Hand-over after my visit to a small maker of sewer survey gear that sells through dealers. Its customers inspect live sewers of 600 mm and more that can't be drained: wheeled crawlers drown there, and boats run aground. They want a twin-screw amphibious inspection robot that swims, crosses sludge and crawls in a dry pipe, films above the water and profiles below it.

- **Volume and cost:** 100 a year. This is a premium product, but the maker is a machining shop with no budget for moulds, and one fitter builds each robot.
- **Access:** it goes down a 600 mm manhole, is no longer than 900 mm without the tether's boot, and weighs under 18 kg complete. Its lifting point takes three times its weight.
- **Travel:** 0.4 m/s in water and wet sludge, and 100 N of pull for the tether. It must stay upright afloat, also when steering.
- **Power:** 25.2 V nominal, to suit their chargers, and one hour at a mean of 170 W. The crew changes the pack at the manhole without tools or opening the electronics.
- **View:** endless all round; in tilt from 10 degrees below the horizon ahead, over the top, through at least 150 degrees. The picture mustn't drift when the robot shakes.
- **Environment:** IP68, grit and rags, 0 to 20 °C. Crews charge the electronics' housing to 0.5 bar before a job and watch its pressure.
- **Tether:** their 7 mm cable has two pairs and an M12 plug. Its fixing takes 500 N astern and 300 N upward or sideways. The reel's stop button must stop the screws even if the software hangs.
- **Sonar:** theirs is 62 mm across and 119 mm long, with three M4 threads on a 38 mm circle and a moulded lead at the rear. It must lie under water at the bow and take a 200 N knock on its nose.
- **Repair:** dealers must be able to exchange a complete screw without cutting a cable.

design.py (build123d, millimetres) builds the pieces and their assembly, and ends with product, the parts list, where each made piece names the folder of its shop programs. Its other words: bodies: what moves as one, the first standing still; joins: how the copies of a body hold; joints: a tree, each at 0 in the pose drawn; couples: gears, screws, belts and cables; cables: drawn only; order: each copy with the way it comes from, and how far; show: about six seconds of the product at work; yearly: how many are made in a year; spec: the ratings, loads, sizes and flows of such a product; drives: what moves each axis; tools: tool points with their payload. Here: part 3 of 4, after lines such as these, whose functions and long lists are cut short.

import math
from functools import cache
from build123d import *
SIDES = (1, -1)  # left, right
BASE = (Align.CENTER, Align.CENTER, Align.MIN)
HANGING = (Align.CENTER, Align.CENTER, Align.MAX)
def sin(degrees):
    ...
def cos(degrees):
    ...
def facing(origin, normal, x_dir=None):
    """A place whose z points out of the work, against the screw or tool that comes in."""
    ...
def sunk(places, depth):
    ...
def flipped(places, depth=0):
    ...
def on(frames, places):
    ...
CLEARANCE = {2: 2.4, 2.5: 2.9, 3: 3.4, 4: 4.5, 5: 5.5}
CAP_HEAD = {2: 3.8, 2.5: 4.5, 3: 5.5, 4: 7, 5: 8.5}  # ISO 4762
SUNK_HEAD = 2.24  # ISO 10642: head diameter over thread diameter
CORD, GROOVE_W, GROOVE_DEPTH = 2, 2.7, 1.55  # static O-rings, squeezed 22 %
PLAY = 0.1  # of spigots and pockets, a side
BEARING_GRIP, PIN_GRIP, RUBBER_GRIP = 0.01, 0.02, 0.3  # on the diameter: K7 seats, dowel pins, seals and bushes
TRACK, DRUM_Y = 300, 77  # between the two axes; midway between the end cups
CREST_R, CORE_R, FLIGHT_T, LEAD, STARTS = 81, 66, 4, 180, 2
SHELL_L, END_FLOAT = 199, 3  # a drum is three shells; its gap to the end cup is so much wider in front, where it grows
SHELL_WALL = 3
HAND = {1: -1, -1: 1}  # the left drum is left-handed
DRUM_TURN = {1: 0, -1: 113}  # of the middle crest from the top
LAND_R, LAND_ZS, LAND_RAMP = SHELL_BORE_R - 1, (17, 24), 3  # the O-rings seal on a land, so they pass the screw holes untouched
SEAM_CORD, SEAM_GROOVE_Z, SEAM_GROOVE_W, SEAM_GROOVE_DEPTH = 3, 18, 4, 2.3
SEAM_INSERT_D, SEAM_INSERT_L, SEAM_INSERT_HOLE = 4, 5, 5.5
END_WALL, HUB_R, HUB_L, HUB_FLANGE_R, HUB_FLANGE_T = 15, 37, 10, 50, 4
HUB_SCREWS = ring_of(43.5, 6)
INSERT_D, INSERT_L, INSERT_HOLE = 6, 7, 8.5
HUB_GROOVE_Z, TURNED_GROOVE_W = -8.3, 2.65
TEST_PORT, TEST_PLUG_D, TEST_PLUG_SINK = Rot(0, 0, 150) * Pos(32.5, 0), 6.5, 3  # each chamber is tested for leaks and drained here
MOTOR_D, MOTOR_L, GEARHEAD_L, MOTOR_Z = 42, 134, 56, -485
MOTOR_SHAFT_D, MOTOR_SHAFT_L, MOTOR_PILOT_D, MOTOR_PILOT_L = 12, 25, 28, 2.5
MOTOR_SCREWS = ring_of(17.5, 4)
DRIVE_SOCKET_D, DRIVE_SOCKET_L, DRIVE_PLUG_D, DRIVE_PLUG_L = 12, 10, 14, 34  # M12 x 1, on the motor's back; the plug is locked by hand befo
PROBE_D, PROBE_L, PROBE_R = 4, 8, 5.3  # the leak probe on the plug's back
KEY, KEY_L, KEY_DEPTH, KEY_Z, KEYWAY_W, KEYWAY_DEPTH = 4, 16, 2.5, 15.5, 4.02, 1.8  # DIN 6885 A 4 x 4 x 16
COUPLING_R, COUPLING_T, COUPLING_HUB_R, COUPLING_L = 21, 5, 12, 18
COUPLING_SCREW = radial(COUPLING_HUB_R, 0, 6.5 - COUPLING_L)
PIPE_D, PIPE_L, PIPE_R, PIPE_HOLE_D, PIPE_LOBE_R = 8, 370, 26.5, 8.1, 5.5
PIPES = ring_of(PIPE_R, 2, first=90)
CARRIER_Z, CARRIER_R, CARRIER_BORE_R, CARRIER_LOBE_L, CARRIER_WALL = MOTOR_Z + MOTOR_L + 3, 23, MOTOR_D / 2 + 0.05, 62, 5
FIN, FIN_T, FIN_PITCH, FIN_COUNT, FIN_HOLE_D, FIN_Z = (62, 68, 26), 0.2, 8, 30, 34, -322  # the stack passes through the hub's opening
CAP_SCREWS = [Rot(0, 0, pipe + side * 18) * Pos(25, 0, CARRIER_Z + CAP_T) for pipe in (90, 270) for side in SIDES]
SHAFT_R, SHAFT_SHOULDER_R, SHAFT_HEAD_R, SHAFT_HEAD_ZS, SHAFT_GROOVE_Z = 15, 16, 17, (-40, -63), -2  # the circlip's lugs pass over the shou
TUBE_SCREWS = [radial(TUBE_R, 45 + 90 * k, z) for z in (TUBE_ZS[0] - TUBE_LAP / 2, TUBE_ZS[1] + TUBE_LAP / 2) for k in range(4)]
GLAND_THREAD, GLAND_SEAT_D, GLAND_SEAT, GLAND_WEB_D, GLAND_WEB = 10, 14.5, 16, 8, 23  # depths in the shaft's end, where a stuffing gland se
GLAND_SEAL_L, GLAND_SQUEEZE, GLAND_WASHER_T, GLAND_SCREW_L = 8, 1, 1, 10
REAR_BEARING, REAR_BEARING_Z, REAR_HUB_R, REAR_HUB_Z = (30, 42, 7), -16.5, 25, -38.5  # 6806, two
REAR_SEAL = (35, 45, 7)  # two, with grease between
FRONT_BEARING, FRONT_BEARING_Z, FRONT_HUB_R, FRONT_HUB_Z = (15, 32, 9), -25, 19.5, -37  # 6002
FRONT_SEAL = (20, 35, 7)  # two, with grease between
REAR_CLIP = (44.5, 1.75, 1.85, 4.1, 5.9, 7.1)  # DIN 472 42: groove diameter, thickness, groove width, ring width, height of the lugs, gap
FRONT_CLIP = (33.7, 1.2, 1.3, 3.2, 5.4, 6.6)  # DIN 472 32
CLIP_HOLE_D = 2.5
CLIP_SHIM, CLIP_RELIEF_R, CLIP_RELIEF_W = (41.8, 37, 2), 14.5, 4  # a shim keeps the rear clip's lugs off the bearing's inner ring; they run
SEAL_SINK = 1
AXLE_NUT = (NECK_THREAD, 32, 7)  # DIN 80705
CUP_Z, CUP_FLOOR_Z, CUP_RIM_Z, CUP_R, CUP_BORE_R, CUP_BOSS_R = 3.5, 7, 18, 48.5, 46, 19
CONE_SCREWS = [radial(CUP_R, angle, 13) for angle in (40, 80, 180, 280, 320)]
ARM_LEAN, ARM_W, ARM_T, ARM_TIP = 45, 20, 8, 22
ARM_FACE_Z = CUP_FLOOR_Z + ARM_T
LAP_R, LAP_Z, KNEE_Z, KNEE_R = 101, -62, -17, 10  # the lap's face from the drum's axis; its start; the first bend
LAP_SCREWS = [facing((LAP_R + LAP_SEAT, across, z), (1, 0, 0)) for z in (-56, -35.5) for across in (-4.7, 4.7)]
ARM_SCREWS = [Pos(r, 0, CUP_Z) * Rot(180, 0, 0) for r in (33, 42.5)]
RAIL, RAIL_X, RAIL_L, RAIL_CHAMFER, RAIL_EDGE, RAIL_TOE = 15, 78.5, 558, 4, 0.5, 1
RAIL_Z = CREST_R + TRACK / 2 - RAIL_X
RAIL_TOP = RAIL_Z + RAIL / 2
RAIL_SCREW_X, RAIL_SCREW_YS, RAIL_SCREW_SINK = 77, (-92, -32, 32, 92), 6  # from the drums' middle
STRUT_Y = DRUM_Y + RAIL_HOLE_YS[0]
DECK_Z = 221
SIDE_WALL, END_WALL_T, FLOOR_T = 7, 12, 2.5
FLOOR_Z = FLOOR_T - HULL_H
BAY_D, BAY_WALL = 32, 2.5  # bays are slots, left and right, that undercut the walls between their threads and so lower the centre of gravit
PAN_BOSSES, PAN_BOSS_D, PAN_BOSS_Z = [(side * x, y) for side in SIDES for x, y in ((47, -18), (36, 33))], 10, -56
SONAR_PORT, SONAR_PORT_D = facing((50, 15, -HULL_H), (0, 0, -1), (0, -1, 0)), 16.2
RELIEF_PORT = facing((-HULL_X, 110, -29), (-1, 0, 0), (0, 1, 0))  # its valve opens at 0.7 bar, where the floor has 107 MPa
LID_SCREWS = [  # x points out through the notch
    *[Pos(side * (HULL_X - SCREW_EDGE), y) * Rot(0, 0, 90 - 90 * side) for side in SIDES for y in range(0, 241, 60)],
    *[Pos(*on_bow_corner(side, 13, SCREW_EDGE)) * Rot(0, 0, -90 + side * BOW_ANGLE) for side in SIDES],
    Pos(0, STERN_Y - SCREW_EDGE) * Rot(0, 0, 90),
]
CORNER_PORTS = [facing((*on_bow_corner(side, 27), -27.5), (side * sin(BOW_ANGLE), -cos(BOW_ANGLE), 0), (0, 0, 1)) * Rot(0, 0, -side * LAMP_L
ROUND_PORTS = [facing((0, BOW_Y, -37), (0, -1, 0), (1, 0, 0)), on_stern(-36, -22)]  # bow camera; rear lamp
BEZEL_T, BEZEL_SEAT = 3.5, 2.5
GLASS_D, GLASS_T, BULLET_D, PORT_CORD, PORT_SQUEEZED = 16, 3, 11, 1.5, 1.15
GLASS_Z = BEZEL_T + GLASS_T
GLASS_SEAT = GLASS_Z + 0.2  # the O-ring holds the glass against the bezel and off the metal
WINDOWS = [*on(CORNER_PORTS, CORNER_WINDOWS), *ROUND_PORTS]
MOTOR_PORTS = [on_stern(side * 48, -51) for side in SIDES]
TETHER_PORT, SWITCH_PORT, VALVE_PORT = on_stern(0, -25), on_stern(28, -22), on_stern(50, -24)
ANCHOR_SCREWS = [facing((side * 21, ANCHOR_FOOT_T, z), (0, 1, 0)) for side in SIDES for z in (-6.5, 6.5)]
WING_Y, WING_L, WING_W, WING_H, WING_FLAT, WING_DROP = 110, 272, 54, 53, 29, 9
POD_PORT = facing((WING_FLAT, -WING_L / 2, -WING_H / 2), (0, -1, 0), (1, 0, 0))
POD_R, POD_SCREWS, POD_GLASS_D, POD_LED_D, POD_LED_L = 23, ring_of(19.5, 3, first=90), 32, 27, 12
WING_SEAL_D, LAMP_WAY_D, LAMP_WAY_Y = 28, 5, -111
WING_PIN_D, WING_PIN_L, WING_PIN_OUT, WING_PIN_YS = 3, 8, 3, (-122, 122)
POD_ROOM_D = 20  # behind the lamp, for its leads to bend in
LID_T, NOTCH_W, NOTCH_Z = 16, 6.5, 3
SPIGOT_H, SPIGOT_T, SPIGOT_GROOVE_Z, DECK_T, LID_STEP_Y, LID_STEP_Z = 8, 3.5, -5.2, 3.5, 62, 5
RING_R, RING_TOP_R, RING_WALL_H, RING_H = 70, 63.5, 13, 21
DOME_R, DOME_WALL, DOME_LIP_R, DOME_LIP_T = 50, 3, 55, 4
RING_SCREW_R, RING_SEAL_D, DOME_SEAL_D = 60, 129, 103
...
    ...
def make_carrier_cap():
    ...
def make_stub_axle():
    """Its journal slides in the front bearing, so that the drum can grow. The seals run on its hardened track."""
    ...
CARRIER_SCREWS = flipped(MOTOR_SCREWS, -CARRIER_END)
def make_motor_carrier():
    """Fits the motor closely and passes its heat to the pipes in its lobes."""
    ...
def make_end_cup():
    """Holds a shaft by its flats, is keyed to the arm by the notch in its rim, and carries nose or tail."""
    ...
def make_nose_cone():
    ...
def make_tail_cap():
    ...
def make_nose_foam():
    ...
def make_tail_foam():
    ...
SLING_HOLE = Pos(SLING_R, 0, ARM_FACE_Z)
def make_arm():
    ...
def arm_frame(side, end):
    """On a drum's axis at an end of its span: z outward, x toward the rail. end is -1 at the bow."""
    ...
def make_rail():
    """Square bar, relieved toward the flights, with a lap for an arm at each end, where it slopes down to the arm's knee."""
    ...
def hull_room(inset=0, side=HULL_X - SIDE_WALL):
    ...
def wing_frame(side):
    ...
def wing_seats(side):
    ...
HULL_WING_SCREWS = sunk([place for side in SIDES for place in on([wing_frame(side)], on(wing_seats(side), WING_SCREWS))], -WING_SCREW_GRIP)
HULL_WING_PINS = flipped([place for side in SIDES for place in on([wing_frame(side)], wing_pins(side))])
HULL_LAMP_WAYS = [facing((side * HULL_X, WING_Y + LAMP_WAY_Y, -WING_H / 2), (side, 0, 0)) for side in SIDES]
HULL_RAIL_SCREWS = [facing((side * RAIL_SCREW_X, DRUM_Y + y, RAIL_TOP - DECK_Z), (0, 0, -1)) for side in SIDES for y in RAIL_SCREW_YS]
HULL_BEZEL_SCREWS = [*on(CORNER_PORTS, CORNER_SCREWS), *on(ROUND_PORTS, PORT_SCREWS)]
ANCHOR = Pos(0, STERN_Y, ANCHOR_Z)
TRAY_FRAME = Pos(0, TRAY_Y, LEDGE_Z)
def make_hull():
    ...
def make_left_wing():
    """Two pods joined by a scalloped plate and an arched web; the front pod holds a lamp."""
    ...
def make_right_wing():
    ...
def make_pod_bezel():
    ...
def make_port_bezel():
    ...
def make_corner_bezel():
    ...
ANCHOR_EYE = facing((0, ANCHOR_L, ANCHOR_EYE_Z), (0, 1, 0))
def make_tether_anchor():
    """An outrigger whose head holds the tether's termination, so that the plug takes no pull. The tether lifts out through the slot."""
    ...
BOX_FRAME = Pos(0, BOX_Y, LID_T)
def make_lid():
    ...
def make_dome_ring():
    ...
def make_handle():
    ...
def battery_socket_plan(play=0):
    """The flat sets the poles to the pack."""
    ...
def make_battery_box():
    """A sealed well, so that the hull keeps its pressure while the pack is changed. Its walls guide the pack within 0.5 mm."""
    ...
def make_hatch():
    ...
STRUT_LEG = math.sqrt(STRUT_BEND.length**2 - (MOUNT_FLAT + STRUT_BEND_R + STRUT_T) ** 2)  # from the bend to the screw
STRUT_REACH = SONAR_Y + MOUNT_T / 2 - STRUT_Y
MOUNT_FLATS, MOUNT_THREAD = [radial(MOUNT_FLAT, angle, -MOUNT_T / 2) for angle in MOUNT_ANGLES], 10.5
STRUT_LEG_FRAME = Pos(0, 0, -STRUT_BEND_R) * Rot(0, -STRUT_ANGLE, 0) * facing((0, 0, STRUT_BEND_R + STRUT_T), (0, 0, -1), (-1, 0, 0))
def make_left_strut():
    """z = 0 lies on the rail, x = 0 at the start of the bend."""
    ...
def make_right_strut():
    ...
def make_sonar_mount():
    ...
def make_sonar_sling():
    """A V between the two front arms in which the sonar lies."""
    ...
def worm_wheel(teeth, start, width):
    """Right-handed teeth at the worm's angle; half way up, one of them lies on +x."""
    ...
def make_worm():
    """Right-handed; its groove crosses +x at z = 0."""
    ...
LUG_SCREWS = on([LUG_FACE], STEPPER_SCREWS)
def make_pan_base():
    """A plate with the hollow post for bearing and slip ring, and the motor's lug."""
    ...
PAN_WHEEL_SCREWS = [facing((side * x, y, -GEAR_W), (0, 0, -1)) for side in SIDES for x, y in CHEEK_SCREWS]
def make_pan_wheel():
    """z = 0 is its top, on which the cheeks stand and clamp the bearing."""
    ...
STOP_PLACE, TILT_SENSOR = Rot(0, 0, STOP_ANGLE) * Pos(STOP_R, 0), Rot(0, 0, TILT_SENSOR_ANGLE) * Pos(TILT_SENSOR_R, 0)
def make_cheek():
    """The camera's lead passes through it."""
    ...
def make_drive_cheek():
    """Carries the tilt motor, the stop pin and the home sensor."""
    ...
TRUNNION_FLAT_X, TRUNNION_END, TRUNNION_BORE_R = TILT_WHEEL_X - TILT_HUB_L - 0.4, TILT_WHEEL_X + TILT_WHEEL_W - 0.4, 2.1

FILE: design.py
def make_trunnion():
    side, r = CAMERA[0] / 2, TILT_BEARING[0] / 2 - 0.01
    with BuildPart() as trunnion:
        section = half_section((TRUNNION_BORE_R, side), (TRUNNION_R, side), (TRUNNION_R, side + TRUNNION_T), (5.2, side + TRUNNION_T), (5.2, CHEEK_BOSS_X), (r, CHEEK_BOSS_X), (r, TRUNNION_END, 0.3),
                               (2.5, TRUNNION_END), (2.5, TRUNNION_END - 8), (TRUNNION_BORE_R, TRUNNION_END - 8))  # M5
        revolve(section, Axis.Z)
        with Locations((0, TRUNNION_FLAT, TRUNNION_FLAT_X)):
            Box(10, 5, 10, align=(Align.CENTER, Align.MIN, Align.MIN), mode=Mode.SUBTRACT)
        with Locations(*TRUNNION_SCREWS):
            Countersunk(2, TRUNNION_T)
    return trunnion.part


def stop_slot():
    """The pin runs from one end to the other while the camera swings from below the horizon ahead, over the top, to astern."""
    with BuildSketch() as slot:
        SlotArc(Edge.make_circle(STOP_R, start_angle=STOP_ANGLE + TILT_RANGE[0], end_angle=STOP_ANGLE + TILT_RANGE[1]), STOP_D + 0.6)
    return slot.sketch


TILT_MAGNET = TILT_SENSOR * Rot(180, 0, 0)


def make_tilt_wheel():
    with BuildPart() as wheel:
        add(worm_wheel(TILT_TEETH, 0, TILT_WHEEL_W))
        Cylinder(DRAG_SHIM[0] / 2, TILT_COLLAR_L, align=HANGING)
        Cylinder(TILT_HUB_D / 2, TILT_HUB_L, align=HANGING)
        with BuildSketch():
            Circle(TILT_BEARING[0] / 2)
            with Locations((0, TRUNNION_FLAT + 0.02)):
                Rectangle(10, 5, align=(Align.CENTER, Align.MIN), mode=Mode.SUBTRACT)
        extrude(amount=TILT_WHEEL_W, both=True, mode=Mode.SUBTRACT)
        extrude(stop_slot(), amount=TILT_WHEEL_W, mode=Mode.SUBTRACT)
        with Locations(TILT_MAGNET):
            Bore((MAGNET_D + 0.1, MAGNET_T))
    return wheel.part


SHROUD_SCREWS = [Pos(side * CHEEK_WEB_X, 0, CHEEK_TOP + 3) for side in SIDES]


def make_shroud():
    """Hides the works and keeps the lamps' light out of the lens; it turns with the pan wheel."""
    inner = SHROUD_R - SHROUD_WALL
    with BuildPart() as shroud:
        with BuildSketch(Plane.XZ):
            with BuildLine():
                for r in (SHROUD_R, inner):
                    CenterArc((0, 0), r, 0, 90)
                Polyline((inner, 0), (inner, -SHROUD_SKIRT), (SHROUD_R, -SHROUD_SKIRT), (SHROUD_R, 0))
                Line((0, inner), (0, SHROUD_R))
            make_face()
        revolve(axis=Axis.Z)
        with BuildPart():
            with Locations(*sunk(SHROUD_SCREWS, 3)):
                Cylinder(3.8, SHROUD_R, align=BASE)
            Sphere(SHROUD_R - 0.5, mode=Mode.INTERSECT)
        with BuildSketch(Plane.XZ):
            SlotCenterPoint((0, SHROUD_R), (0, 3), SHROUD_SLOT)
        extrude(amount=SHROUD_R + 1, both=True, mode=Mode.SUBTRACT)
        with Locations(*SHROUD_SCREWS):
            Counterbored(2.5, 0, 3, above=15)
    return shroud.part


# ================================================================ Tray and boards
def make_tray():
    with BuildPart() as tray:
        with BuildSketch():
            x, y = TRAY[0] / 2, TRAY[1] / 2
            half = [(x, -y, 5), (x, y - 28, 5), (x - 10, y, 5)]  # narrows to pass the wings' screws
            add(outline(*half, *[(-x, y, r) for x, y, r in reversed(half)]))
            for places, d in ((TRAY_SCREWS, CLEARANCE[3]), (STANDOFFS, 4.2)):
                with Locations(*places):
                    Circle(d / 2, mode=Mode.SUBTRACT)
            for middle, width, length in (CONTROL_BOARD, POWER_BOARD):
                with Locations((0, middle)):
                    RectangleRounded(width - 2 * TRAY_RIB, length - TRAY_RIB, 5, mode=Mode.SUBTRACT)
        extrude(amount=TRAY_T)
    return tray.part


def bare_board(width, length):
    with BuildPart() as board:
        with BuildSketch():
            RectangleRounded(width, length, 2)
            with Locations(*corner_holes(width, length)):
                Circle(1.6, mode=Mode.SUBTRACT)
        extrude(amount=BOARD_T)
    return board.part


def make_control_board():
    return bare_board(*CONTROL_BOARD[1:])


INLET_MOUTH = facing((POWER_SOCKETS["battery"][0], POWER_BOARD[2] / 2, BOARD_T + INLET[1] / 2), (0, 1, 0), (-1, 0, 0))
INLET_LEGS = [facing((side * INLET_PITCH / 2, -INLET[1] / 2, INLET_LEG_Z), (0, 1, 0)) for side in SIDES]


def make_power_board():
    with BuildPart() as board:
        add(bare_board(*POWER_BOARD[1:]))
        with Locations(*on([INLET_MOUTH], INLET_LEGS)):
            Bore((INLET_LEG_D + 2 * PLAY, BOARD_T))
    return board.part


# ================================================================ Bought parts
def key_socket(size):
    with BuildSketch() as socket:
        RegularPolygon({2: 1.3, 2.5: 2, 3: 2, 4: 2.5, 5: 3}[size] / 2, 6, major_radius=False)
    return socket.sketch


@cache
def make_cap_screw(size, length):
    head = CAP_HEAD[size] / 2
    with BuildPart() as screw:
        revolve(half_section((0, -length), (size / 2, -length, 0.12 * size), (size / 2, 0), (head, 0), (head, size, 0.1 * size), (0, size)), Axis.Z)
        extrude(Pos(0, 0, size) * key_socket(size), amount=-0.55 * size, mode=Mode.SUBTRACT)
    return screw.part


@cache
def make_sunk_screw(size, length):
    head = SUNK_HEAD * size / 2
    with BuildPart() as screw:
        revolve(half_section((0, -length), (size / 2, -length, 0.1 * size), (size / 2, size / 2 - head), (head, 0), (0, 0)), Axis.Z)
        extrude(key_socket(size), amount=-0.4 * size, mode=Mode.SUBTRACT)
    return screw.part


@cache
def make_button_screw(size, length):
    head, height = 0.95 * size, 0.55 * size
    with BuildPart() as screw:
        revolve(half_section((0, -length), (size / 2, -length, 0.12 * size), (size / 2, 0), (head, 0), (head, 0.15 * height), (0.85 * head, 0.45 * height), (0.42 * head, height), (0, height)), Axis.Z)
        extrude(Pos(0, 0, height) * key_socket(size), amount=-0.6 * height, mode=Mode.SUBTRACT)
    return screw.part


@cache
def make_thin_nut(size, flats, height):
    corner = min(0.1 * flats, 0.4 * height)
    with BuildPart() as nut:
        with BuildSketch():
            RegularPolygon(flats / 2, 6, major_radius=False)
        extrude(amount=height)
        revolve(half_section((size / 2, 0), (0.6 * flats, 0, corner), (0.6 * flats, height, corner), (size / 2, height)), Axis.Z, mode=Mode.INTERSECT)
    return nut.part


@cache
def make_sleeve(outer, inner, length):
    """Any plain round part that stands on z = 0: standoff, glass, pin, magnet, heat pipe."""
    with BuildPart() as sleeve:
        revolve(half_section((inner / 2, 0), (outer / 2, 0), (outer / 2, length), (inner / 2, length)), Axis.Z)
    return sleeve.part


@cache
def make_insert(size, outside, length):
    with BuildPart() as insert:
        Cylinder(outside / 2, length, align=HANGING)
        Bore((size, length))
    return insert.part


def make_set_screw(size, length):
    with BuildPart() as screw:
        revolve(half_section((0, -length), (size / 2, -length, 0.15 * size), (size / 2, 0, 0.1 * size), (0, 0)), Axis.Z)
        extrude(key_socket(size - 1), amount=-0.4 * size, mode=Mode.SUBTRACT)
    return screw.part


THUMB_SCREW_L, THUMB_HEAD = FERRULE_H + HATCH_T + HATCH_INSERT_L, (13, 7)


def make_thumb_screw():
    r, height = THUMB_HEAD[0] / 2, THUMB_HEAD[1]
    with BuildPart() as screw:
        revolve(half_section((0, -THUMB_SCREW_L), (2, -THUMB_SCREW_L, 0.5), (2, 0), (r, 0, 0.5), (r, height, 0.8), (0, height)), Axis.Z)
        with PolarLocations(r + 0.6, 12):
            Cylinder(1.2, height, align=BASE, mode=Mode.SUBTRACT)
    return screw.part


def make_ferrule():
    r = (FERRULE_D + PIN_GRIP) / 2
    with BuildPart() as ferrule:
        revolve(half_section((2.2, 0.5 - HATCH_T), (r, 0.5 - HATCH_T, 0.3), (r, 0), (r + 1, 0), (r + 1, FERRULE_H), (2.2, FERRULE_H)), Axis.Z)
    return ferrule.part


def bearing_split(bore, outside, _):
    return bore + 0.32 * (outside - bore)


def make_inner_ring(size):
    return make_sleeve(bearing_split(*size), size[0], size[2])


@cache
def make_outer_ring(size):
    """With balls and seals, which lie a little below the ring's faces."""
    inner, outer, width = bearing_split(*size) / 2 + 0.03, size[1] / 2, size[2]
    lip = outer - 0.16 * (size[1] - size[0])
    with BuildPart() as ring:
        revolve(half_section((inner, 0.3), (lip, 0.3), (lip, 0), (outer, 0, 0.2), (outer, width, 0.2), (lip, width), (lip, width - 0.3), (inner, width - 0.3)), Axis.Z)
    return ring.part


@cache
def make_lip_seal(size):
    """DIN 3760 AS; the sprung lip faces the water at +z."""
    r, outer, w = size[0] / 2, (size[1] + RUBBER_GRIP) / 2, size[2]
    with BuildPart() as seal:
        revolve(half_section((r, 0.3), (r + 1.5, 0), (outer, 0, 0.5), (outer, w, 0.2), (outer - 2, w), (outer - 2, 2), (r + 2.2, 2), (r + 2.8, 0.9 * w), (r + 1.5, 0.95 * w), (r, 0.72 * w), (r + 1.4, 1.6), (r, 0.8)), Axis.Z)
    return seal.part


@cache
def make_circlip(size):
    groove, thickness, _, width, lug, gap = size
    r, across = groove / 2, gap / 2 + CLIP_HOLE_D
    reach = r - lug + CLIP_HOLE_D
    lugs = [Rot(0, 0, side * math.degrees(math.asin(across / reach))) for side in SIDES]
    with BuildPart() as clip:
        with BuildSketch():
            Circle(r)
            with Locations((0, -0.2 * width)):
                Circle(r - 0.8 * width, mode=Mode.SUBTRACT)  # the ring thins toward its lugs
            with Locations(*[place * Pos(-side * gap / 4, -r) for place, side in zip(lugs, SIDES)]):
                Rectangle(2 * CLIP_HOLE_D + gap / 2, 2 * lug)
            Circle(r, mode=Mode.INTERSECT)
            Rectangle(gap, groove, align=(Align.CENTER, Align.MAX), mode=Mode.SUBTRACT)
            with Locations(*on(lugs, [Pos(0, -reach)])):
                Circle(CLIP_HOLE_D / 2, mode=Mode.SUBTRACT)
        extrude(amount=thickness)
    return clip.part


@cache
def make_o_ring(bore, cord=CORD):
    with BuildPart() as ring:
        Torus((bore + cord) / 2, cord / 2)
    return ring.part


def laid_o_ring(plan):
    """An O-ring as it lies in a groove that isn't round; plan is its centre line."""
    path = plan.wire()
    with BuildPart() as ring:
        with BuildSketch(Plane(path @ 0, z_dir=path % 0)):
            Circle(CORD / 2)
        sweep(path=path)
    return ring.part


def key_plan(width):
    with BuildSketch(Plane.YZ.offset(MOTOR_SHAFT_D / 2 - KEY_DEPTH)) as plan:
        SlotOverall(KEY_L, width, rotation=90)
    return plan.sketch


def make_key():
    with BuildPart() as key:
        extrude(key_plan(KEY), amount=KEY)
    return key.part


def make_gear_motor():
    r = MOTOR_D / 2
    with BuildPart() as motor:
        socket = (0, -MOTOR_L - DRIVE_SOCKET_L), (DRIVE_SOCKET_D / 2, -MOTOR_L - DRIVE_SOCKET_L, 0.5), (DRIVE_SOCKET_D / 2, -MOTOR_L)
        section = half_section(*socket, (r, -MOTOR_L, 2), *grooved(r, -GEARHEAD_L - 1, 0.8, 1), (r, 0, 0.5), (MOTOR_PILOT_D / 2, 0), (MOTOR_PILOT_D / 2, MOTOR_PILOT_L),
                               (MOTOR_SHAFT_D / 2 + 0.03, MOTOR_PILOT_L), (MOTOR_SHAFT_D / 2 + 0.03, -20), (0, -20))
        revolve(section, Axis.Z)
        with Locations(*MOTOR_SCREWS):
            Bore((4, 10))
    return motor.part


def make_gear_motor_shaft():
    with BuildPart() as shaft:
        revolve(half_section((0, -19.9), (MOTOR_SHAFT_D / 2 - 0.01, -19.9), (MOTOR_SHAFT_D / 2 - 0.01, MOTOR_SHAFT_L, 0.8), (0, MOTOR_SHAFT_L)), Axis.Z)
        extrude(Pos(0, 0, KEY_Z) * key_plan(KEY - 0.03), amount=KEY, mode=Mode.SUBTRACT)  # DIN 6885 keyway, P9
    return shaft.part


def stepper_block(top, length):
    with BuildPart() as block:
        with Locations((0, 0, top)):
            Box(STEPPER, STEPPER, length, align=HANGING)
        chamfer(block.edges().filter_by(Axis.Z), 2)
    return block.part

def make_stepper():
    """The motor's two end caps."""
    recess, bore = 1.8 * STEPPER_SHAFT_D, STEPPER_SHAFT_D + 0.2
    with BuildPart() as caps:
        add(stepper_block(0, STEPPER_FRONT))
        Cylinder(STEPPER_PILOT_D / 2, STEPPER_PILOT_L, align=BASE)
        with Locations((0, 0, STEPPER_PILOT_L)):
            Bore((recess, 0.6), (bore, 0.6), (bore, STEPPER_PILOT_L + STEPPER_FRONT - 1))
        with Locations(*STEPPER_SCREWS):
            Bore((2, STEPPER_THREAD))
        add(stepper_block(STEPPER_REAR - STEPPER_L, STEPPER_REAR))
        with Locations(STEPPER_LEADS):
            Box(4 * STEPPER_WIRE + 1.5, 4, STEPPER_WIRE + 1.5, mode=Mode.SUBTRACT)
        with Locations(*flipped(STEPPER_SCREWS, STEPPER_L)):
            Bore((2, 1.2))
    return caps.part


def make_stepper_stator():
    return stepper_block(-STEPPER_FRONT, STEPPER_L - STEPPER_FRONT - STEPPER_REAR)


def make_stepper_shaft():
    r, end = STEPPER_SHAFT_D / 2, 1.2 - STEPPER_FRONT
    with BuildPart() as shaft:
        revolve(half_section((0, end), (r, end), (r, STEPPER_SHAFT_L, 0.06 * STEPPER_SHAFT_D), (0, STEPPER_SHAFT_L)), Axis.Z)
    return shaft.part


def make_stepper_leads():
    with BuildPart() as leads:
        with BuildSketch(STEPPER_LEADS * facing((0, -STEPPER_TAIL, 0), (0, 1, 0), (1, 0, 0))):
            with GridLocations(1.05 * STEPPER_WIRE, 0, 4, 1):
                Circle(STEPPER_WIRE / 2)
        extrude(amount=STEPPER_TAIL + 2)
    return leads.part


def make_wave_washer():
    """Three waves, at its free height; the wheel's shim presses them down."""
    outside, bore, sheet = WAVE_WASHER
    wave = (WAVE_FREE - sheet) / 2
    rims = [Edge.make_spline([(d / 2 * cos(a), d / 2 * sin(a), wave + wave * cos(3 * a)) for a in range(0, 360, 10)], periodic=True) for d in (bore, outside)]
    with BuildPart() as washer:
        extrude(Face.make_surface_from_curves(*rims), amount=sheet, dir=(0, 0, 1))
    return washer.part


def make_grommet():
    r, web = CHEEK_HOLE_D / 2, CHEEK_X - CHEEK_WEB_X
    with BuildPart() as grommet:
        revolve(half_section((2.5, -1, 0.5), (r + 1, -1, 0.5), (r + 1, 0), (r, 0), (r, web), (r + 1, web), (r + 1, web + 1, 0.5), (2.5, web + 1, 0.5)), Axis.Z)
    return grommet.part


def make_dome():
    """Its centre is where the pan and tilt axes meet."""
    inner = DOME_R - DOME_WALL
    with BuildPart() as dome:
        with BuildSketch(Plane.XZ):
            with BuildLine():
                Polyline((inner, RING_H), (inner, 0), (DOME_LIP_R, 0), (DOME_LIP_R, DOME_LIP_T), (DOME_R, DOME_LIP_T), (DOME_R, RING_H))
                CenterArc((0, RING_H), DOME_R, 0, 90)
                CenterArc((0, RING_H), inner, 0, 90)
                Line((0, RING_H + inner), (0, RING_H + DOME_R))
            make_face()
        revolve(axis=Axis.Z)
    return dome.part


def make_zoom_camera():
    """z is the tilt axis, the lens looks along -x."""
    width, length, height = CAMERA
    with BuildPart() as camera:
        with Locations((length / 2, CAMERA_RISE, 0)):
            Box(length - 8, height, width, align=(Align.MAX, Align.CENTER, Align.CENTER))
        chamfer(camera.edges().filter_by(Axis.Z).group_by(Axis.X)[-1], 7)
        extrude(LENS * disc(LENS_D), amount=-14)
        with Locations(LENS):
            Bore((21, 0), (17, 2))
        with Locations(*on([Pos(0, 0), Rot(0, 180, 0)], sunk(TRUNNION_SCREWS, TRUNNION_T))):
            Bore((2, 5))
    return camera.part


SLIP_RING_FLANGE_T, SLIP_RING_L, SLIP_RING_TOP = 2.4, 13, 8


def make_slip_ring():
    """Its flange holds the pan bearing's inner ring down."""
    with BuildPart() as stator:
        revolve(half_section((0, -SLIP_RING_L), (SLIP_RING_D / 2, -SLIP_RING_L), (SLIP_RING_D / 2, 0), (14, 0), (14, SLIP_RING_FLANGE_T), (3.03, SLIP_RING_FLANGE_T), (3.03, -10), (0, -10)), Axis.Z)
        with Locations(*sunk(SLIP_RING_SCREWS, -SLIP_RING_FLANGE_T)):
            Bore((CLEARANCE[2], SLIP_RING_FLANGE_T))
    return stator.part


def make_slip_ring_rotor():
    with BuildPart() as rotor:
        extrude(Pos(0, 0, -9.9) * disc(6), amount=9.9 + SLIP_RING_TOP)
    return rotor.part


@cache
def make_bullet(diameter, length):
    """An LED or camera in a round metal case, with its lens sunk in the front at z = 0."""
    r = diameter / 2 - 0.03
    with BuildPart() as bullet:
        revolve(half_section((0, -length), (r, -length, 0.3), (r, 0), (r - 1, 0), (0.35 * r, -0.3 * r), (0.25 * r, -0.12 * r), (0, -0.08 * r)), Axis.Z)
    return bullet.part


BULLET_L, BOW_CAMERA_L = 9, 14


@cache
def fitting(thread, length, flats, height, *top, bore=0):
    """A threaded shank below z = 0, a hexagon above it, and a round top through corners (r, z)."""
    with BuildPart() as part:
        with BuildSketch():
            RegularPolygon(flats / 2, 6, major_radius=False)
        extrude(amount=height)
        revolve(half_section((0, -length), (thread / 2, -length, 0.5), (thread / 2, 0), (top[0][0], 0), *top, (0, top[-1][1])), Axis.Z)
        if bore:
            Cylinder(bore / 2, 200, mode=Mode.SUBTRACT)
    return part.part


CABLE_D, TETHER_D, ROPE_D = 6, 7, 12  # motor and sonar leads; tether; bridle


SOCKET_TAIL, MOTOR_PLUG_END, TETHER_PLUG_END, ELBOW_Z, ELBOW_L = 15, 46, 42, 21.5, 29  # from the panel's face; the angled plug's bend and arm


def make_motor_socket():
    return fitting(16, SOCKET_TAIL, 19, 4, (8.5, 14))


def make_motor_plug():
    with BuildPart() as plug:
        revolve(half_section((0, 14), (8.5, 14), (8.5, 5), (10.5, 5), (10.5, 21, 0.5), (9, 21), (9, 36), (5, MOTOR_PLUG_END), (0, MOTOR_PLUG_END)), Axis.Z)
    return plug.part


def make_gland_screw():
    return fitting(16, GLAND_SCREW_L, 18, 2.5, (7, 3), bore=GLAND_WEB_D)


DRIVE_PLUG_END = 1 - DRIVE_SOCKET_L + DRIVE_PLUG_L


def make_drive_plug():
    """Ends the motor's lead; z = 0 lies on the end of the motor's socket."""
    bore, r, mouth = DRIVE_SOCKET_D / 2, DRIVE_PLUG_D / 2, DRIVE_PLUG_END - DRIVE_PLUG_L
    with BuildPart() as plug:
        revolve(half_section((0, 0), (bore, 0), (bore, mouth), (r, mouth), (r, DRIVE_PLUG_END), (0, DRIVE_PLUG_END)), Axis.Z)
    return plug.part


def make_relief_valve():
    return fitting(10, 9, 13, 4, (6, 10, 0.8))


def make_fill_valve():
    return fitting(8, 9, 11, 4, (3.8, 8), (4.8, 8), (4.8, 17), (4, 18))


def make_main_switch():
    return fitting(12, 22, 15, 2.5, (7, 3.5), (4.5, 3.5), (4.5, 5))


def make_tether_termination():
    return fitting(16, 16, 19, 4, (10, 4), (10, 15), (9, 17), (5.9, 17), (5.9, 23), (6.5, 23), (5.5, 27), bore=TETHER_D + 0.2)  # ends in a barb for the boot


def make_tether_boot():
    with BuildPart() as boot:
        revolve(half_section((5.75, 17), (9, 17), (8.5, 35), (5.5, 92), (TETHER_D / 2 + 0.1, 92), (TETHER_D / 2 + 0.1, 27), (5.75, 27)), Axis.Z)
    return boot.part


def make_signal_socket():
    with BuildPart() as socket:
        add(fitting(16, SOCKET_TAIL, 19, 4, (9, 4)))
        with Locations((0, 0, 4)):
            Bore((12, 9))
    return socket.part


PLUG_RING = ((0, -4.5), (6, -4.5), (6, 4), (9, 4), (9, 13, 0.5), (7.5, 13))  # M12 x 1


def make_tether_plug():
    with BuildPart() as plug:
        revolve(half_section(*PLUG_RING, (7.5, 30), (5, TETHER_PLUG_END), (0, TETHER_PLUG_END)), Axis.Z)
    return plug.part


def make_sonar_plug():
    with BuildPart() as plug:
        revolve(half_section(*PLUG_RING, (7.5, ELBOW_Z + 7.5, 2), (0, ELBOW_Z + 7.5)), Axis.Z)
        with Locations(facing((0, 0, ELBOW_Z), (1, 0, 0))):
            Cone(6, 4.5, ELBOW_L, align=BASE)
    return plug.part


def make_battery_socket():
    """Its tapered nose finds the pack's floating receptacle from 3 mm aside."""
    with BuildPart() as socket:
        extrude(battery_socket_plan(), amount=-BATTERY_SOCKET_TAIL)
        revolve(half_section((0, 0), (13, 0), (13, 2), (9, 2), (9, 10), (7, 14), (0, 14)), Axis.Z)
    return socket.part


INLET_PINS = [Pos(side * INLET_PITCH / 2, 0, -INLET_DEPTH) for side in SIDES]


def inlet_plan(inset):
    """XT60: two bevels key the poles."""
    x, y, bevel = INLET[0] / 2 - inset, INLET[1] / 2 - inset, 2
    return outline((-x, -y), (x - bevel, -y), (x, bevel - y), (x, y - bevel), (x - bevel, y), (-x, y))


def make_battery_inlet():
    """Lies on the power board; z = 0 is its mouth."""
    with BuildPart() as inlet:
        Box(*INLET, align=HANGING)
        extrude(inlet_plan(INLET_WALL), amount=-INLET_DEPTH, mode=Mode.SUBTRACT)
        with Locations(*INLET_PINS):
            Cylinder(INLET_PIN_D / 2, INLET_DEPTH - 1, align=BASE)
        with Locations(*INLET_LEGS):
            Cylinder(INLET_LEG_D / 2, INLET_LEG_L, align=HANGING)
    return inlet.part


def make_battery_plug():
    """Grips the inlet's split pins. Its hood turns the leads upward."""
    with BuildPart() as plug:
        extrude(rounded(*INLET[:2], 1), amount=PLUG_L)
        extrude(inlet_plan(INLET_WALL + PLAY), amount=-INLET_DEPTH)
        with Locations(*INLET_PINS):
            Cylinder((INLET_PIN_D - PIN_GRIP) / 2, INLET_DEPTH, align=BASE, mode=Mode.SUBTRACT)
    return plug.part


def make_battery():
    with BuildPart() as pack:
        extrude(rounded(*BATTERY[:2], 8), amount=BATTERY[2])
        chamfer(pack.edges().group_by(Axis.Z)[0], 1.5)
        strap = facing((0, BATTERY_SOCKET.position.Y, BATTERY[2] - 1.5), (0, 1, 0), (1, 0, 0))  # pulls it off its socket
        extrude(strap * band(rounded(88, 6, 2.5), 1), amount=7, both=True)
        with Locations(flipped([BATTERY_SOCKET], BOX_FLOOR - BOX_DEPTH)[0]):
            Bore((28, 2.2), (20.2, 2.2), (18.2, 3.2), (18.2, 14.2))
    return pack.part


def make_foam_pad():
    with BuildPart() as pad:
        extrude(rounded(*FOAM[:2], 5), amount=-FOAM[2])
    return pad.part


def unit_socket(size, socket):
    x, end, _ = socket
    return facing((x, end * size[1] / 2, size[2] / 2), (0, end, 0), (1, 0, 0))


def boxed_unit(size, screws, sockets):
    """A module in a metal case with two lugs and shrouded sockets."""
    with BuildPart() as unit:
        extrude(rounded(*size[:2], 1), amount=size[2])
        with BuildSketch(Plane.XY.offset(PAN_BOSS_Z - FLOOR_Z)):
            SlotCenterPoint((0, 0), screws[0].position, PAN_BOSS_D - 1)
            with Locations(*screws):
                Circle(CLEARANCE[3] / 2, mode=Mode.SUBTRACT)
        extrude(amount=UNIT_LUG_T)
        for socket in sockets.values():
            extrude(unit_socket(size, socket) * band(rounded(socket[2], 9, 1), 0.8), amount=3)
    return unit.part


def make_desiccant():
    with BuildPart() as sachet:
        extrude(rounded(14, 34, 2), amount=7)
    return sachet.part


SONAR_L = SONAR_CAP_L + SONAR_BODY_L


def make_sonar_cap():
    with BuildPart() as cap:
        Cylinder(SONAR_R, SONAR_CAP_L, align=BASE)
        with Locations(*flipped(MOUNT_SCREWS)):
            Bore((4, 10))
    return cap.part


def make_sonar_body():
    with BuildPart() as body:
        extrude(Pos(0, 0, SONAR_CAP_L) * disc(2 * SONAR_R), amount=SONAR_BODY_L)
    return body.part


def make_sonar_window():
    with BuildPart() as window:
        extrude(Pos(0, 0, SONAR_L) * disc(2 * SONAR_R - 3), amount=SONAR_NOSE_L)
        fillet(window.edges().sort_by(Axis.Z)[-1], SONAR_NOSE_L - 5)
    return window.part


def cable_tie(*corners):
    """Drawn tight round an outline in XY, with its head and cut tail at the first corner."""
    with BuildPart() as tie:
        extrude(band(outline(*corners), 1), amount=1.8, both=True)
        x, y = corners[0][:2]
        with Locations((x - 1, y + 0.3)):
            Box(6, 5, 6, align=(Align.MAX, Align.MAX, Align.CENTER))
            with Locations((-6, -2)):
                Box(7, 1, 3.6, align=(Align.MAX, Align.CENTER, Align.CENTER))
    return tie.part


def make_rail_tie():
    h = RAIL / 2
    return cable_tie((-h, h), (-h - CABLE_D - 0.6, -2, 2), (-h - CABLE_D - 0.6, -h, 2), (h - RAIL_CHAMFER, -h), (h, RAIL_CHAMFER - h), (h, h))


def make_bar_tie(width, thickness):
    """The cable lies on the bar's -x face."""
    half, top = width / 2, CABLE_D + 0.8
    return cable_tie((-top, 3.2), (-top, -3.2, 2), (0, -half), (thickness, -half), (thickness, half), (0, half))


HITCHES = Pos(0, 10, 0) * Rot(35, 0, 0)  # y runs along the rope


def make_rope_knot():
    """An eye round the arm, closed by two hitches. y points away from the arm."""
    r = ROPE_D / 2
    with BuildPart() as knot:
        path = rounded(ARM_W, ARM_T, 0.5, r).wire()
        with BuildSketch(Plane(path @ 0, z_dir=path % 0)):
            Circle(r)
        sweep(path=path)
        for y, lean, size in ((13, -14, 11.5), (23, 16, 10)):
            with Locations(HITCHES * Pos(0, y, 0) * Rot(90 + lean, lean, 0)):
                Torus(size, r)
    return knot.part


# ================================================================ Places
DECK = Pos(0, 0, DECK_Z)
LID_TOP = DECK * Pos(0, 0, LID_T)
BOX = DECK * BOX_FRAME
DRUMS = [facing((side * TRACK / 2, DRUM_Y + END_FLOAT / 2, CREST_R), (0, 1, 0), (0, 0, 1)) * Rot(0, 0, DRUM_TURN[side]) for side in SIDES]
REAR_SEAMS = [drum * seam(HAND[side]) for drum, side in zip(DRUMS, SIDES)]
FRONT_SEAMS = [drum * Rot(180, 0, 0) * seam(HAND[side]) for drum, side in zip(DRUMS, SIDES)]
SEAMS = [FRONT_SEAMS[0], REAR_SEAMS[0], FRONT_SEAMS[1], REAR_SEAMS[1]]  # all lists of four: left front, left rear, right front, right rear
HUBS = sunk(SEAMS, -SHELL_L)
FRONT_HUBS, REAR_HUBS = HUBS[::2], HUBS[1::2]
ARMS = [arm_frame(side, end) for side in SIDES for end in (-1, 1)]
FRONT_ARMS, REAR_ARMS = ARMS[::2], ARMS[1::2]
BULKHEADS = flipped(FRONT_SEAMS)
MOTORS, MOTOR_SHAFTS = flipped(REAR_ARMS, -MOTOR_Z), flipped(BULKHEADS, -MOTOR_Z - 2 * SHELL_L)
COUPLINGS, SHAFT_PORTS = sunk(MOTOR_SHAFTS, -MOTOR_SHAFT_L), on(REAR_ARMS, [SHAFT_PORT])
DRIVE_PLUGS, GLAND_WASHERS = flipped(MOTORS, MOTOR_L + DRIVE_SOCKET_L), sunk(SHAFT_PORTS, GLAND_SEAT - GLAND_SEAL_L + GLAND_SQUEEZE)
SET_SCREWS = on(COUPLINGS, sunk([COUPLING_SCREW], COUPLING_HUB_R - (MOTOR_SHAFT_D / 2 - KEY_DEPTH + KEY) - 4))  # bear on the keys
RAILS = [Pos(side * RAIL_X, DRUM_Y, RAIL_Z) * Rot(0, 0, 90 - 90 * side) for side in SIDES]
WINGS = [DECK * wing_frame(side) for side in SIDES]
PODS = [WINGS[0] * POD_PORT, WINGS[1] * Pos(-2 * WING_FLAT, 0, 0) * POD_PORT]
SONAR = facing((0, SONAR_Y, SONAR_Z), (0, -1, 0), (1, 0, 0))
SLING = facing((0, FRONT_ARMS[0].position.Y - ARM_FACE_Z, SONAR_Z), (0, -1, 0), (1, 0, 0))
STRUTS = [Pos(side * STRUT_BEND_X, STRUT_Y, RAIL_TOP) for side in SIDES]
PAN_BASE = DECK * Pos(0, 0, PAN_BOSS_Z)
PAN_WHEEL = PAN_BASE * Pos(0, 0, PAN_TOP)
CHEEKS = [facing((0, 0, TILT_Z), (side, 0, 0), (0, side, 0)) for side in SIDES]
TILT = CHEEKS[0] * Rot(0, 0, -TILT_POSE)
TRUNNIONS = [TILT, TILT * Rot(0, 180, 0)]
WORM_AXES = [PAN_BASE * PAN_WORM, CHEEKS[0] * TILT_WORM]
WORMS = [WORM_AXES[0], WORM_AXES[1] * Rot(0, 0, -TILT_TEETH * (90 - TILT_WORM_ANGLE - TILT_POSE))]  # in mesh
STEPPERS = sunk(WORM_AXES, -STEPPER_Z)
WORM_SCREWS = on(WORMS, sunk([WORM_SCREW], (WORM_HUB_D - STEPPER_SHAFT_D) / 2 - 4))  # bear on the shafts
TRAY_PLACE = DECK * TRAY_FRAME
*DRIVERS, MODEM_ON_FLOOR = on([DECK * Pos(0, 0, FLOOR_Z)], [*DRIVER_PLACES, MODEM_PLACE])
HATCH_PLACES = on([BOX], sunk(HATCH_SCREWS, -BOX_FLANGE_H))
CONTROL, POWER = [TRAY_PLACE * Pos(0, board[0], STANDOFF_L) for board in (CONTROL_BOARD, POWER_BOARD)]
BATTERY_INLET = POWER * INLET_MOUTH
RAIL_TIE = facing((RAIL_X, -78, RAIL_Z), (0, -1, 0), (1, 0, 0))
STRUT_SLANT = math.degrees(math.atan2(STRUT_REACH + 2, STRUT_LEG - 14))
STRUT_TIE = STRUTS[0] * STRUT_LEG_FRAME * Pos(7.5, 0) * Rot(0, 0, STRUT_SLANT) * facing((28, 0, 0), (-1, 0, 0), (0, 0, 1))
ARM_SLANT = facing((LAP_R - 16, 0, KNEE_Z + 16), (-1, 0, 1), (0, -1, 0))  # on the back of an arm's slanted part, y pointing off it
ARM_TIES = on(REAR_ARMS, [ARM_SLANT * Rot(0, 0, -90)])
KNOTS = on(FRONT_ARMS, [ARM_SLANT * Pos(0, -ARM_T / 2, 5)])

# Screws, by the face that bears on the work (the top of a countersunk head)
SCREWS = {
    "Seam screw": ("ISO10642", 3, 8, on(SEAMS, sunk(BULKHEAD_HOLES, -SHELL_WALL - PLAY))),
    "Hub screw": ("ISO10642", 5, 10, on(HUBS, HUB_SCREWS)),
    "Motor screw": ("ISO4762", 4, 12, on(REAR_ARMS, CARRIER_SCREWS)),
    "Carrier screw": ("ISO4762", 3, 8, on(REAR_ARMS, CAP_SCREWS)),
    "Tube screw": ("ISO7380", 4, 6, on(REAR_ARMS, TUBE_SCREWS)),
    "Cup screw": ("ISO10642", 4, 10, on(ARMS, ARM_SCREWS)),
    "Cone screw": ("ISO7380", 3, 10, on(ARMS, CONE_SCREWS)),
    "Lap screw": ("ISO4762", 3, 8, on(ARMS, LAP_SCREWS)),
    "Rail screw": ("ISO4762", 4, 16, on([DECK], sunk(HULL_RAIL_SCREWS, RAIL_SCREW_SINK - RAIL))),
    "Wing screw": ("ISO10642", 4, 16, on([DECK], HULL_WING_SCREWS)),
    "Bezel screw": ("ISO4762", 2.5, 6, sunk([*on([DECK], HULL_BEZEL_SCREWS), *on(PODS, POD_SCREWS)], BEZEL_SEAT)),
    "Anchor screw": ("ISO4762", 5, 14, on([DECK * ANCHOR], ANCHOR_SCREWS)),
    "Lid screw": ("ISO4762", 3, 10, on([DECK], sunk(LID_SCREWS, -NOTCH_Z))),
    "Ring screw": ("ISO4762", 4, 10, on([LID_TOP], flipped(RING_SCREWS, DECK_T))),
    "Handle screw": ("ISO4762", 4, 12, on([DECK * Pos(0, HANDLE_Y)], sunk(HANDLE_SCREWS, HANDLE_SINK))),
    "Box screw": ("ISO4762", 3, 16, on([BOX], sunk(BOX_SCREWS, BOX_SINK - BOX_FLANGE_H))),
    "Sonar screw": ("ISO4762", 4, 16, on([SONAR], flipped(MOUNT_SCREWS, 8))),
    "Mount screw": ("ISO7380", 4, 12, on([SONAR], sunk(MOUNT_FLATS, -STRUT_T))),
    "Link screw": ("ISO4762", 4, 40, on([SONAR], flipped([LINK], MOUNT_T - LINK_SINK))),
    "Strut screw": ("ISO10642", 3, 8, [Pos(side * RAIL_X, STRUT_Y, RAIL_TOP + STRUT_T) for side in SIDES]),
    "Sling screw": ("ISO7380", 4, 16, on(FRONT_ARMS, sunk([SLING_HOLE], -SLING_T))),
    "Pan base screw": ("ISO7380", 3, 8, [PAN_BASE * Pos(x, y, PAN_PLATE_T) for x, y in PAN_BOSSES]),
    "Slip ring screw": ("ISO4762", 2, 6, on([PAN_WHEEL], sunk(SLIP_RING_SCREWS, -SLIP_RING_FLANGE_T))),
    "Stepper screw": ("ISO4762", 2, 5, on(WORM_AXES, LUG_SCREWS)),
    "Cheek screw": ("ISO10642", 3, 12, on([PAN_WHEEL], PAN_WHEEL_SCREWS)),
    "Trunnion screw": ("ISO10642", 2, 6, on(TRUNNIONS, TRUNNION_SCREWS)),
    "Wheel screw": ("ISO7380", 5, 6, [TILT * Pos(0, 0, TILT_WHEEL_X + TILT_WHEEL_W)]),
    "Shroud screw": ("ISO4762", 2.5, 8, on([Pos(0, 0, TILT_Z)], SHROUD_SCREWS)),
    "Tray screw": ("ISO7380", 3, 8, on([TRAY_PLACE], sunk(TRAY_SCREWS, -TRAY_T))),
    "Unit screw": ("ISO7380", 3, 6, on([DECK], sunk(UNIT_SCREWS, -PAN_BOSS_Z - UNIT_LUG_T))),
    "Board screw": ("ISO7380", 3, 6, on([TRAY_PLACE], sunk(STANDOFFS, -STANDOFF_L - BOARD_T))),
}


def copies(places, piece):
    return [place * piece for place in places]


def screws(name):
    standard, size, length, places = SCREWS[name]
    return copies(places, {"ISO4762": make_cap_screw, "ISO10642": make_sunk_screw, "ISO7380": make_button_screw}[standard](size, length))


SQUEEZED = GROOVE_DEPTH / 2  # an O-ring's centre from the face that presses it
SEAL_IN_GROOVE = GROOVE_W / 2
HULL_WINDOWS = on([DECK], WINDOWS)

if __name__ == "__main__":
    assembly = Compound(children=[
        DECK * make_hull(),  # Hull-1
        DECK * make_lid(),  # Lid-1
        DECK * Pos(0, 0, SPIGOT_GROOVE_Z + GROOVE_W / 2) * laid_o_ring(hull_room(SQUEEZED)),  # Lid O-ring-1
        LID_TOP * make_dome_ring(),  # Dome ring-1
        LID_TOP * make_dome(),  # Dome-1
        LID_TOP * Pos(0, 0, DOME_LIP_T + SQUEEZED) * make_o_ring(DOME_SEAL_D + GROOVE_W - CORD),  # Dome O-ring-1
        LID_TOP * Pos(0, 0, -SQUEEZED) * make_o_ring(RING_SEAL_D + GROOVE_W - CORD),  # Ring O-ring-1
        DECK * Pos(0, HANDLE_Y) * make_handle(),  # Handle-1
        BOX * make_battery_box(),  # Battery box-1
        BOX * Pos(0, 0, -SQUEEZED) * laid_o_ring(rounded(*BOX_SEAL, SEAL_IN_GROOVE)),  # Box O-ring-1
        BOX * BATTERY_SOCKET * make_battery_socket(),  # Battery socket-1
        BOX * flipped([BATTERY_SOCKET], BOX_FLOOR)[0] * make_thin_nut(BATTERY_SOCKET_D, 24, 3),  # Battery socket nut-1
        BOX * Pos(0, 0, BOX_FLOOR - BOX_DEPTH) * make_battery(),  # Battery-1
        BOX * Pos(0, 0, BOX_FLANGE_H) * make_hatch(),  # Hatch-1
        BOX * Pos(0, 0, BOX_FLANGE_H - SQUEEZED) * laid_o_ring(rounded(*HATCH_SEAL, SEAL_IN_GROOVE)),  # Hatch O-ring-1
        BOX * Pos(0, 0, BOX_FLANGE_H + HATCH_RECESS) * make_foam_pad(),  # Foam pad-1
        *copies(HATCH_PLACES, make_insert(4, HATCH_INSERT_D, HATCH_INSERT_L)),  # Hatch insert
        *copies(sunk(HATCH_PLACES, -HATCH_T), make_ferrule()),  # Hatch ferrule
        *copies(sunk(HATCH_PLACES, -HATCH_T - FERRULE_H), make_thumb_screw()),  # Hatch screw
        *copies([DECK * RELIEF_PORT, BOX * BOX_VENT], make_relief_valve()),  # Relief valve
        DECK * flipped([RELIEF_PORT], BAY_WALL)[0] * make_thin_nut(10, 16, 5),  # Relief valve nut-1
        *copies(on([DECK], sunk(HULL_WING_PINS, WING_PIN_OUT)), make_sleeve(WING_PIN_D, 0, WING_PIN_L)),  # Wing pin
        WINGS[0] * make_left_wing(),  # Left wing-1
        WINGS[1] * make_right_wing(),  # Right wing-1
        *copies([wing * seat * Pos(0, 0, -SQUEEZED) for wing, side in zip(WINGS, SIDES) for seat in wing_seats(side)], make_o_ring(WING_SEAL_D + GROOVE_W - CORD)),  # Wing O-ring
        *copies(on([DECK], sunk(HULL_LAMP_WAYS, SIDE_WALL)), make_sleeve(LAMP_WAY_D + RUBBER_GRIP, 3.6, SIDE_WALL)),  # Lead bush
        *copies(on([DECK], HULL_LAMP_WAYS), make_sleeve(LAMP_WAY_D + RUBBER_GRIP, 3.6, WING_FLAT - POD_ROOM_D / 2 + 1)),  # Wing bush
        *copies(PODS, make_pod_bezel()),  # Pod bezel
        *copies(sunk(PODS, GLASS_Z), make_sleeve(POD_GLASS_D, 0, GLASS_T)),  # Pod glass
        *copies(sunk(PODS, GLASS_Z + PORT_SQUEEZED / 2), make_o_ring(POD_LED_D, PORT_CORD)),  # Pod O-ring
        *copies(sunk(PODS, GLASS_SEAT), make_bullet(POD_LED_D, POD_LED_L)),  # Pod lamp
        *copies(on([DECK], CORNER_PORTS), make_corner_bezel()),  # Corner bezel
        *copies(on([DECK], ROUND_PORTS), make_port_bezel()),  # Port bezel
        *copies(sunk(HULL_WINDOWS, GLASS_Z), make_sleeve(GLASS_D, 0, GLASS_T)),  # Port glass
        *copies(sunk(HULL_WINDOWS, GLASS_Z + PORT_SQUEEZED / 2), make_o_ring(BULLET_D, PORT_CORD)),  # Port O-ring
        *copies(sunk([*HULL_WINDOWS[:4], HULL_WINDOWS[5]], GLASS_SEAT), make_bullet(BULLET_D, BULLET_L)),  # Port lamp
        HULL_WINDOWS[4] * Pos(0, 0, -GLASS_SEAT) * make_bullet(BULLET_D, BOW_CAMERA_L),  # Bow camera-1
        *copies(on([DECK], MOTOR_PORTS), make_motor_socket()),  # Motor socket
        *copies(on([DECK], MOTOR_PORTS), make_motor_plug()),  # Motor plug
        *copies(on([DECK], [TETHER_PORT, SONAR_PORT]), make_signal_socket()),  # Signal socket
        DECK * flipped([SONAR_PORT], FLOOR_T)[0] * make_thin_nut(16, 19, 2.8),  # Signal socket nut-1
        DECK * SONAR_PORT * make_sonar_plug(),  # Sonar plug-1
        DECK * SWITCH_PORT * make_main_switch(),  # Main switch-1
        DECK * VALVE_PORT * make_fill_valve(),  # Fill valve-1
        DECK * TETHER_PORT * make_tether_plug(),  # Tether plug-1
        DECK * ANCHOR * make_tether_anchor(),  # Tether anchor-1
        DECK * ANCHOR * ANCHOR_EYE * make_tether_termination(),  # Tether termination-1
        DECK * ANCHOR * ANCHOR_EYE * make_tether_boot(),  # Tether boot-1
        DECK * Pos(-58, 15, FLOOR_Z) * make_desiccant(),  # Desiccant-1
        *copies(RAILS, make_rail()),  # Rail
        *copies(ARMS, make_arm()),  # Arm

        *copies(ARMS, make_end_cup()),  # End cup
        *copies(sunk(FRONT_ARMS, -CUP_RIM_Z), make_nose_cone()),  # Nose cone
        *copies(sunk(REAR_ARMS, -CUP_RIM_Z), make_tail_cap()),  # Tail cap
        *copies(sunk(FRONT_ARMS, -CUP_RIM_Z), make_nose_foam()),  # Nose foam
        *copies(sunk(REAR_ARMS, -CUP_RIM_Z), make_tail_foam()),  # Tail foam
        *copies(sunk(ARMS, -ARM_FACE_Z), make_thin_nut(*AXLE_NUT)),  # Axle nut
        DRUMS[0] * make_left_drum_middle(),  # Left drum middle-1
        DRUMS[1] * make_right_drum_middle(),  # Right drum middle-1
        *copies(SEAMS[:2], make_left_drum_end()),  # Left drum end
        *copies(SEAMS[2:], make_right_drum_end()),  # Right drum end
        *copies(BULKHEADS, make_bulkhead()),  # Bulkhead
        *copies(REAR_SEAMS, make_seam_ring()),  # Seam ring
        *copies(on(SEAMS, [Pos(0, 0, end * (SEAM_GROOVE_Z + SEAM_GROOVE_W / 2)) for end in SIDES]), make_o_ring(2 * LAND_R - SEAM_GROOVE_DEPTH - SEAM_CORD, SEAM_CORD)),  # Bulkhead O-ring
        *copies(on(SEAMS, BULKHEAD_HOLES), make_insert(3, SEAM_INSERT_D, SEAM_INSERT_L)),  # Seam insert
        *copies(on(HUBS, sunk(HUB_SCREWS, HUB_FLANGE_T)), make_insert(5, INSERT_D, INSERT_L)),  # Insert
        *copies(on(HUBS, sunk([TEST_PORT], TEST_PLUG_SINK)), make_cap_screw(3, 6)),  # Test plug
        *copies(sunk(HUBS, -HUB_GROOVE_Z - TURNED_GROOVE_W / 2), make_o_ring(2 * (HUB_R - SQUEEZED) - CORD)),  # Hub O-ring
        *copies(FRONT_HUBS, make_front_hub()),  # Front hub
        *copies(sunk(FRONT_HUBS, FRONT_BEARING[2] - FRONT_BEARING_Z), make_outer_ring(FRONT_BEARING)),  # Front bearing outer
        *copies(sunk(FRONT_ARMS, END_FLOAT + FRONT_BEARING[2] - FRONT_BEARING_Z), make_inner_ring(FRONT_BEARING)),  # Front bearing inner
        *copies(sunk(FRONT_HUBS, -FRONT_BEARING_Z), make_circlip(FRONT_CLIP)),  # Front circlip
        *copies(on(FRONT_HUBS, [Pos(0, 0, -SEAL_SINK - k * FRONT_SEAL[2]) for k in (2, 1)]), make_lip_seal(FRONT_SEAL)),  # Front seal
        *copies(FRONT_ARMS, make_stub_axle()),  # Stub axle
        *copies(REAR_HUBS, make_rear_hub()),  # Rear hub
        *copies(on(REAR_HUBS, [Pos(0, 0, REAR_BEARING_Z - k * REAR_BEARING[2]) for k in (1, 2)]), make_outer_ring(REAR_BEARING)),  # Rear bearing outer
        *copies(on(REAR_ARMS, [Pos(0, 0, REAR_BEARING_Z - k * REAR_BEARING[2]) for k in (1, 2)]), make_inner_ring(REAR_BEARING)),  # Rear bearing inner
        *copies(sunk(REAR_HUBS, -REAR_CLIP_Z), make_sleeve(*CLIP_SHIM)),  # Circlip shim
        *copies(sunk(REAR_HUBS, REAR_CLIP[1] - REAR_CLIP_Z), make_circlip(REAR_CLIP)),  # Rear circlip
        *copies(REAR_ARMS, make_wear_sleeve()),  # Wear sleeve
        *copies(sunk(REAR_ARMS, -SHAFT_GROOVE_Z - TURNED_GROOVE_W / 2), make_o_ring(2 * (SHAFT_R - SQUEEZED) - CORD)),  # Sleeve O-ring
        *copies(on(REAR_HUBS, [Pos(0, 0, -SEAL_SINK - k * REAR_SEAL[2]) for k in (2, 1)]), make_lip_seal(REAR_SEAL)),  # Rear seal
        *copies(REAR_ARMS, make_hollow_shaft()),  # Hollow shaft
        *copies(on(REAR_ARMS, sunk(PIPES, CARRIER_LOBE_L - CARRIER_Z)), make_sleeve(PIPE_D, 0, PIPE_L)),  # Heat pipe
        *copies(sunk(REAR_ARMS, -FIN_Z), make_fin_stack()),  # Fin stack
        *copies(sunk(SHAFT_PORTS, GLAND_SEAT + GLAND_SQUEEZE / 2), make_sleeve(GLAND_SEAT_D, CABLE_D, GLAND_SEAL_L)),  # Gland seal
        *copies(GLAND_WASHERS, make_sleeve(GLAND_SEAT_D - 0.5, GLAND_WEB_D, GLAND_WASHER_T)),  # Gland washer
        *copies(sunk(GLAND_WASHERS, -GLAND_WASHER_T - GLAND_SCREW_L), make_gland_screw()),  # Gland screw
        *copies(REAR_ARMS, make_torque_tube()),  # Torque tube
        *copies(REAR_ARMS, make_carrier_cap()),  # Carrier cap
        *copies(DRIVE_PLUGS, make_drive_plug()),  # Drive plug
        *copies(on(DRIVE_PLUGS, [Pos(PROBE_R, 0, DRIVE_PLUG_END)]), make_sleeve(PROBE_D, 0, PROBE_L)),  # Leak probe
        *copies(REAR_ARMS, make_motor_carrier()),  # Motor carrier
        *copies(MOTORS, make_gear_motor()),  # Gear motor
        *copies(MOTOR_SHAFTS, make_gear_motor_shaft()),  # Gear motor shaft
        *copies(sunk(MOTOR_SHAFTS, -KEY_Z), make_key()),  # Key
        *copies(COUPLINGS, make_coupling()),  # Coupling
        *copies(SET_SCREWS, make_set_screw(4, 4)),  # Coupling screw
        SONAR * make_sonar_cap(),  # Sonar cap-1
        SONAR * make_sonar_body(),  # Sonar body-1
        SONAR * make_sonar_window(),  # Sonar window-1
        SONAR * make_sonar_mount(),  # Sonar mount-1
        STRUTS[0] * make_left_strut(),  # Left strut-1
        STRUTS[1] * make_right_strut(),  # Right strut-1
        SLING * make_sonar_sling(),  # Sonar sling-1
        SONAR * LINK * make_sleeve(8, 4.3, LINK_L),  # Link spacer-1
        PAN_BASE * make_pan_base(),  # Pan base-1
        PAN_WHEEL * make_pan_wheel(),  # Pan wheel-1
        PAN_BASE * Pos(0, 0, PAN_BEARING_Z) * make_inner_ring(PAN_BEARING),  # Pan bearing inner-1
        PAN_BASE * Pos(0, 0, PAN_BEARING_Z) * make_outer_ring(PAN_BEARING),  # Pan bearing outer-1
        PAN_WHEEL * make_slip_ring(),  # Slip ring-1
        PAN_WHEEL * make_slip_ring_rotor(),  # Slip ring rotor-1
        *copies(STEPPERS, make_stepper()),  # Stepper
        *copies(STEPPERS, make_stepper_stator()),  # Stepper stator
        *copies(STEPPERS, make_stepper_leads()),  # Stepper leads
        *copies(sunk(WORMS, -STEPPER_Z), make_stepper_shaft()),  # Stepper shaft
        *copies(WORMS, make_worm()),  # Worm
        *copies(WORM_SCREWS, make_set_screw(3, 4)),  # Worm screw
        PAN_BASE * Pos(0, 0, PAN_PLATE_T) * make_sleeve(*PAN_DRAG),  # Drag ring-1
        CHEEKS[0] * make_drive_cheek(),  # Drive cheek-1
        CHEEKS[1] * make_cheek(),  # Cheek-1
        CHEEKS[1] * CHEEK_HOLE * make_grommet(),  # Grommet-1
        *copies([CHEEKS[0] * Pos(0, 0, CHEEK_X + z) for z in (0, DRAG_SHIM[2] + WAVE_H)], make_sleeve(*DRAG_SHIM)),  # Drag shim
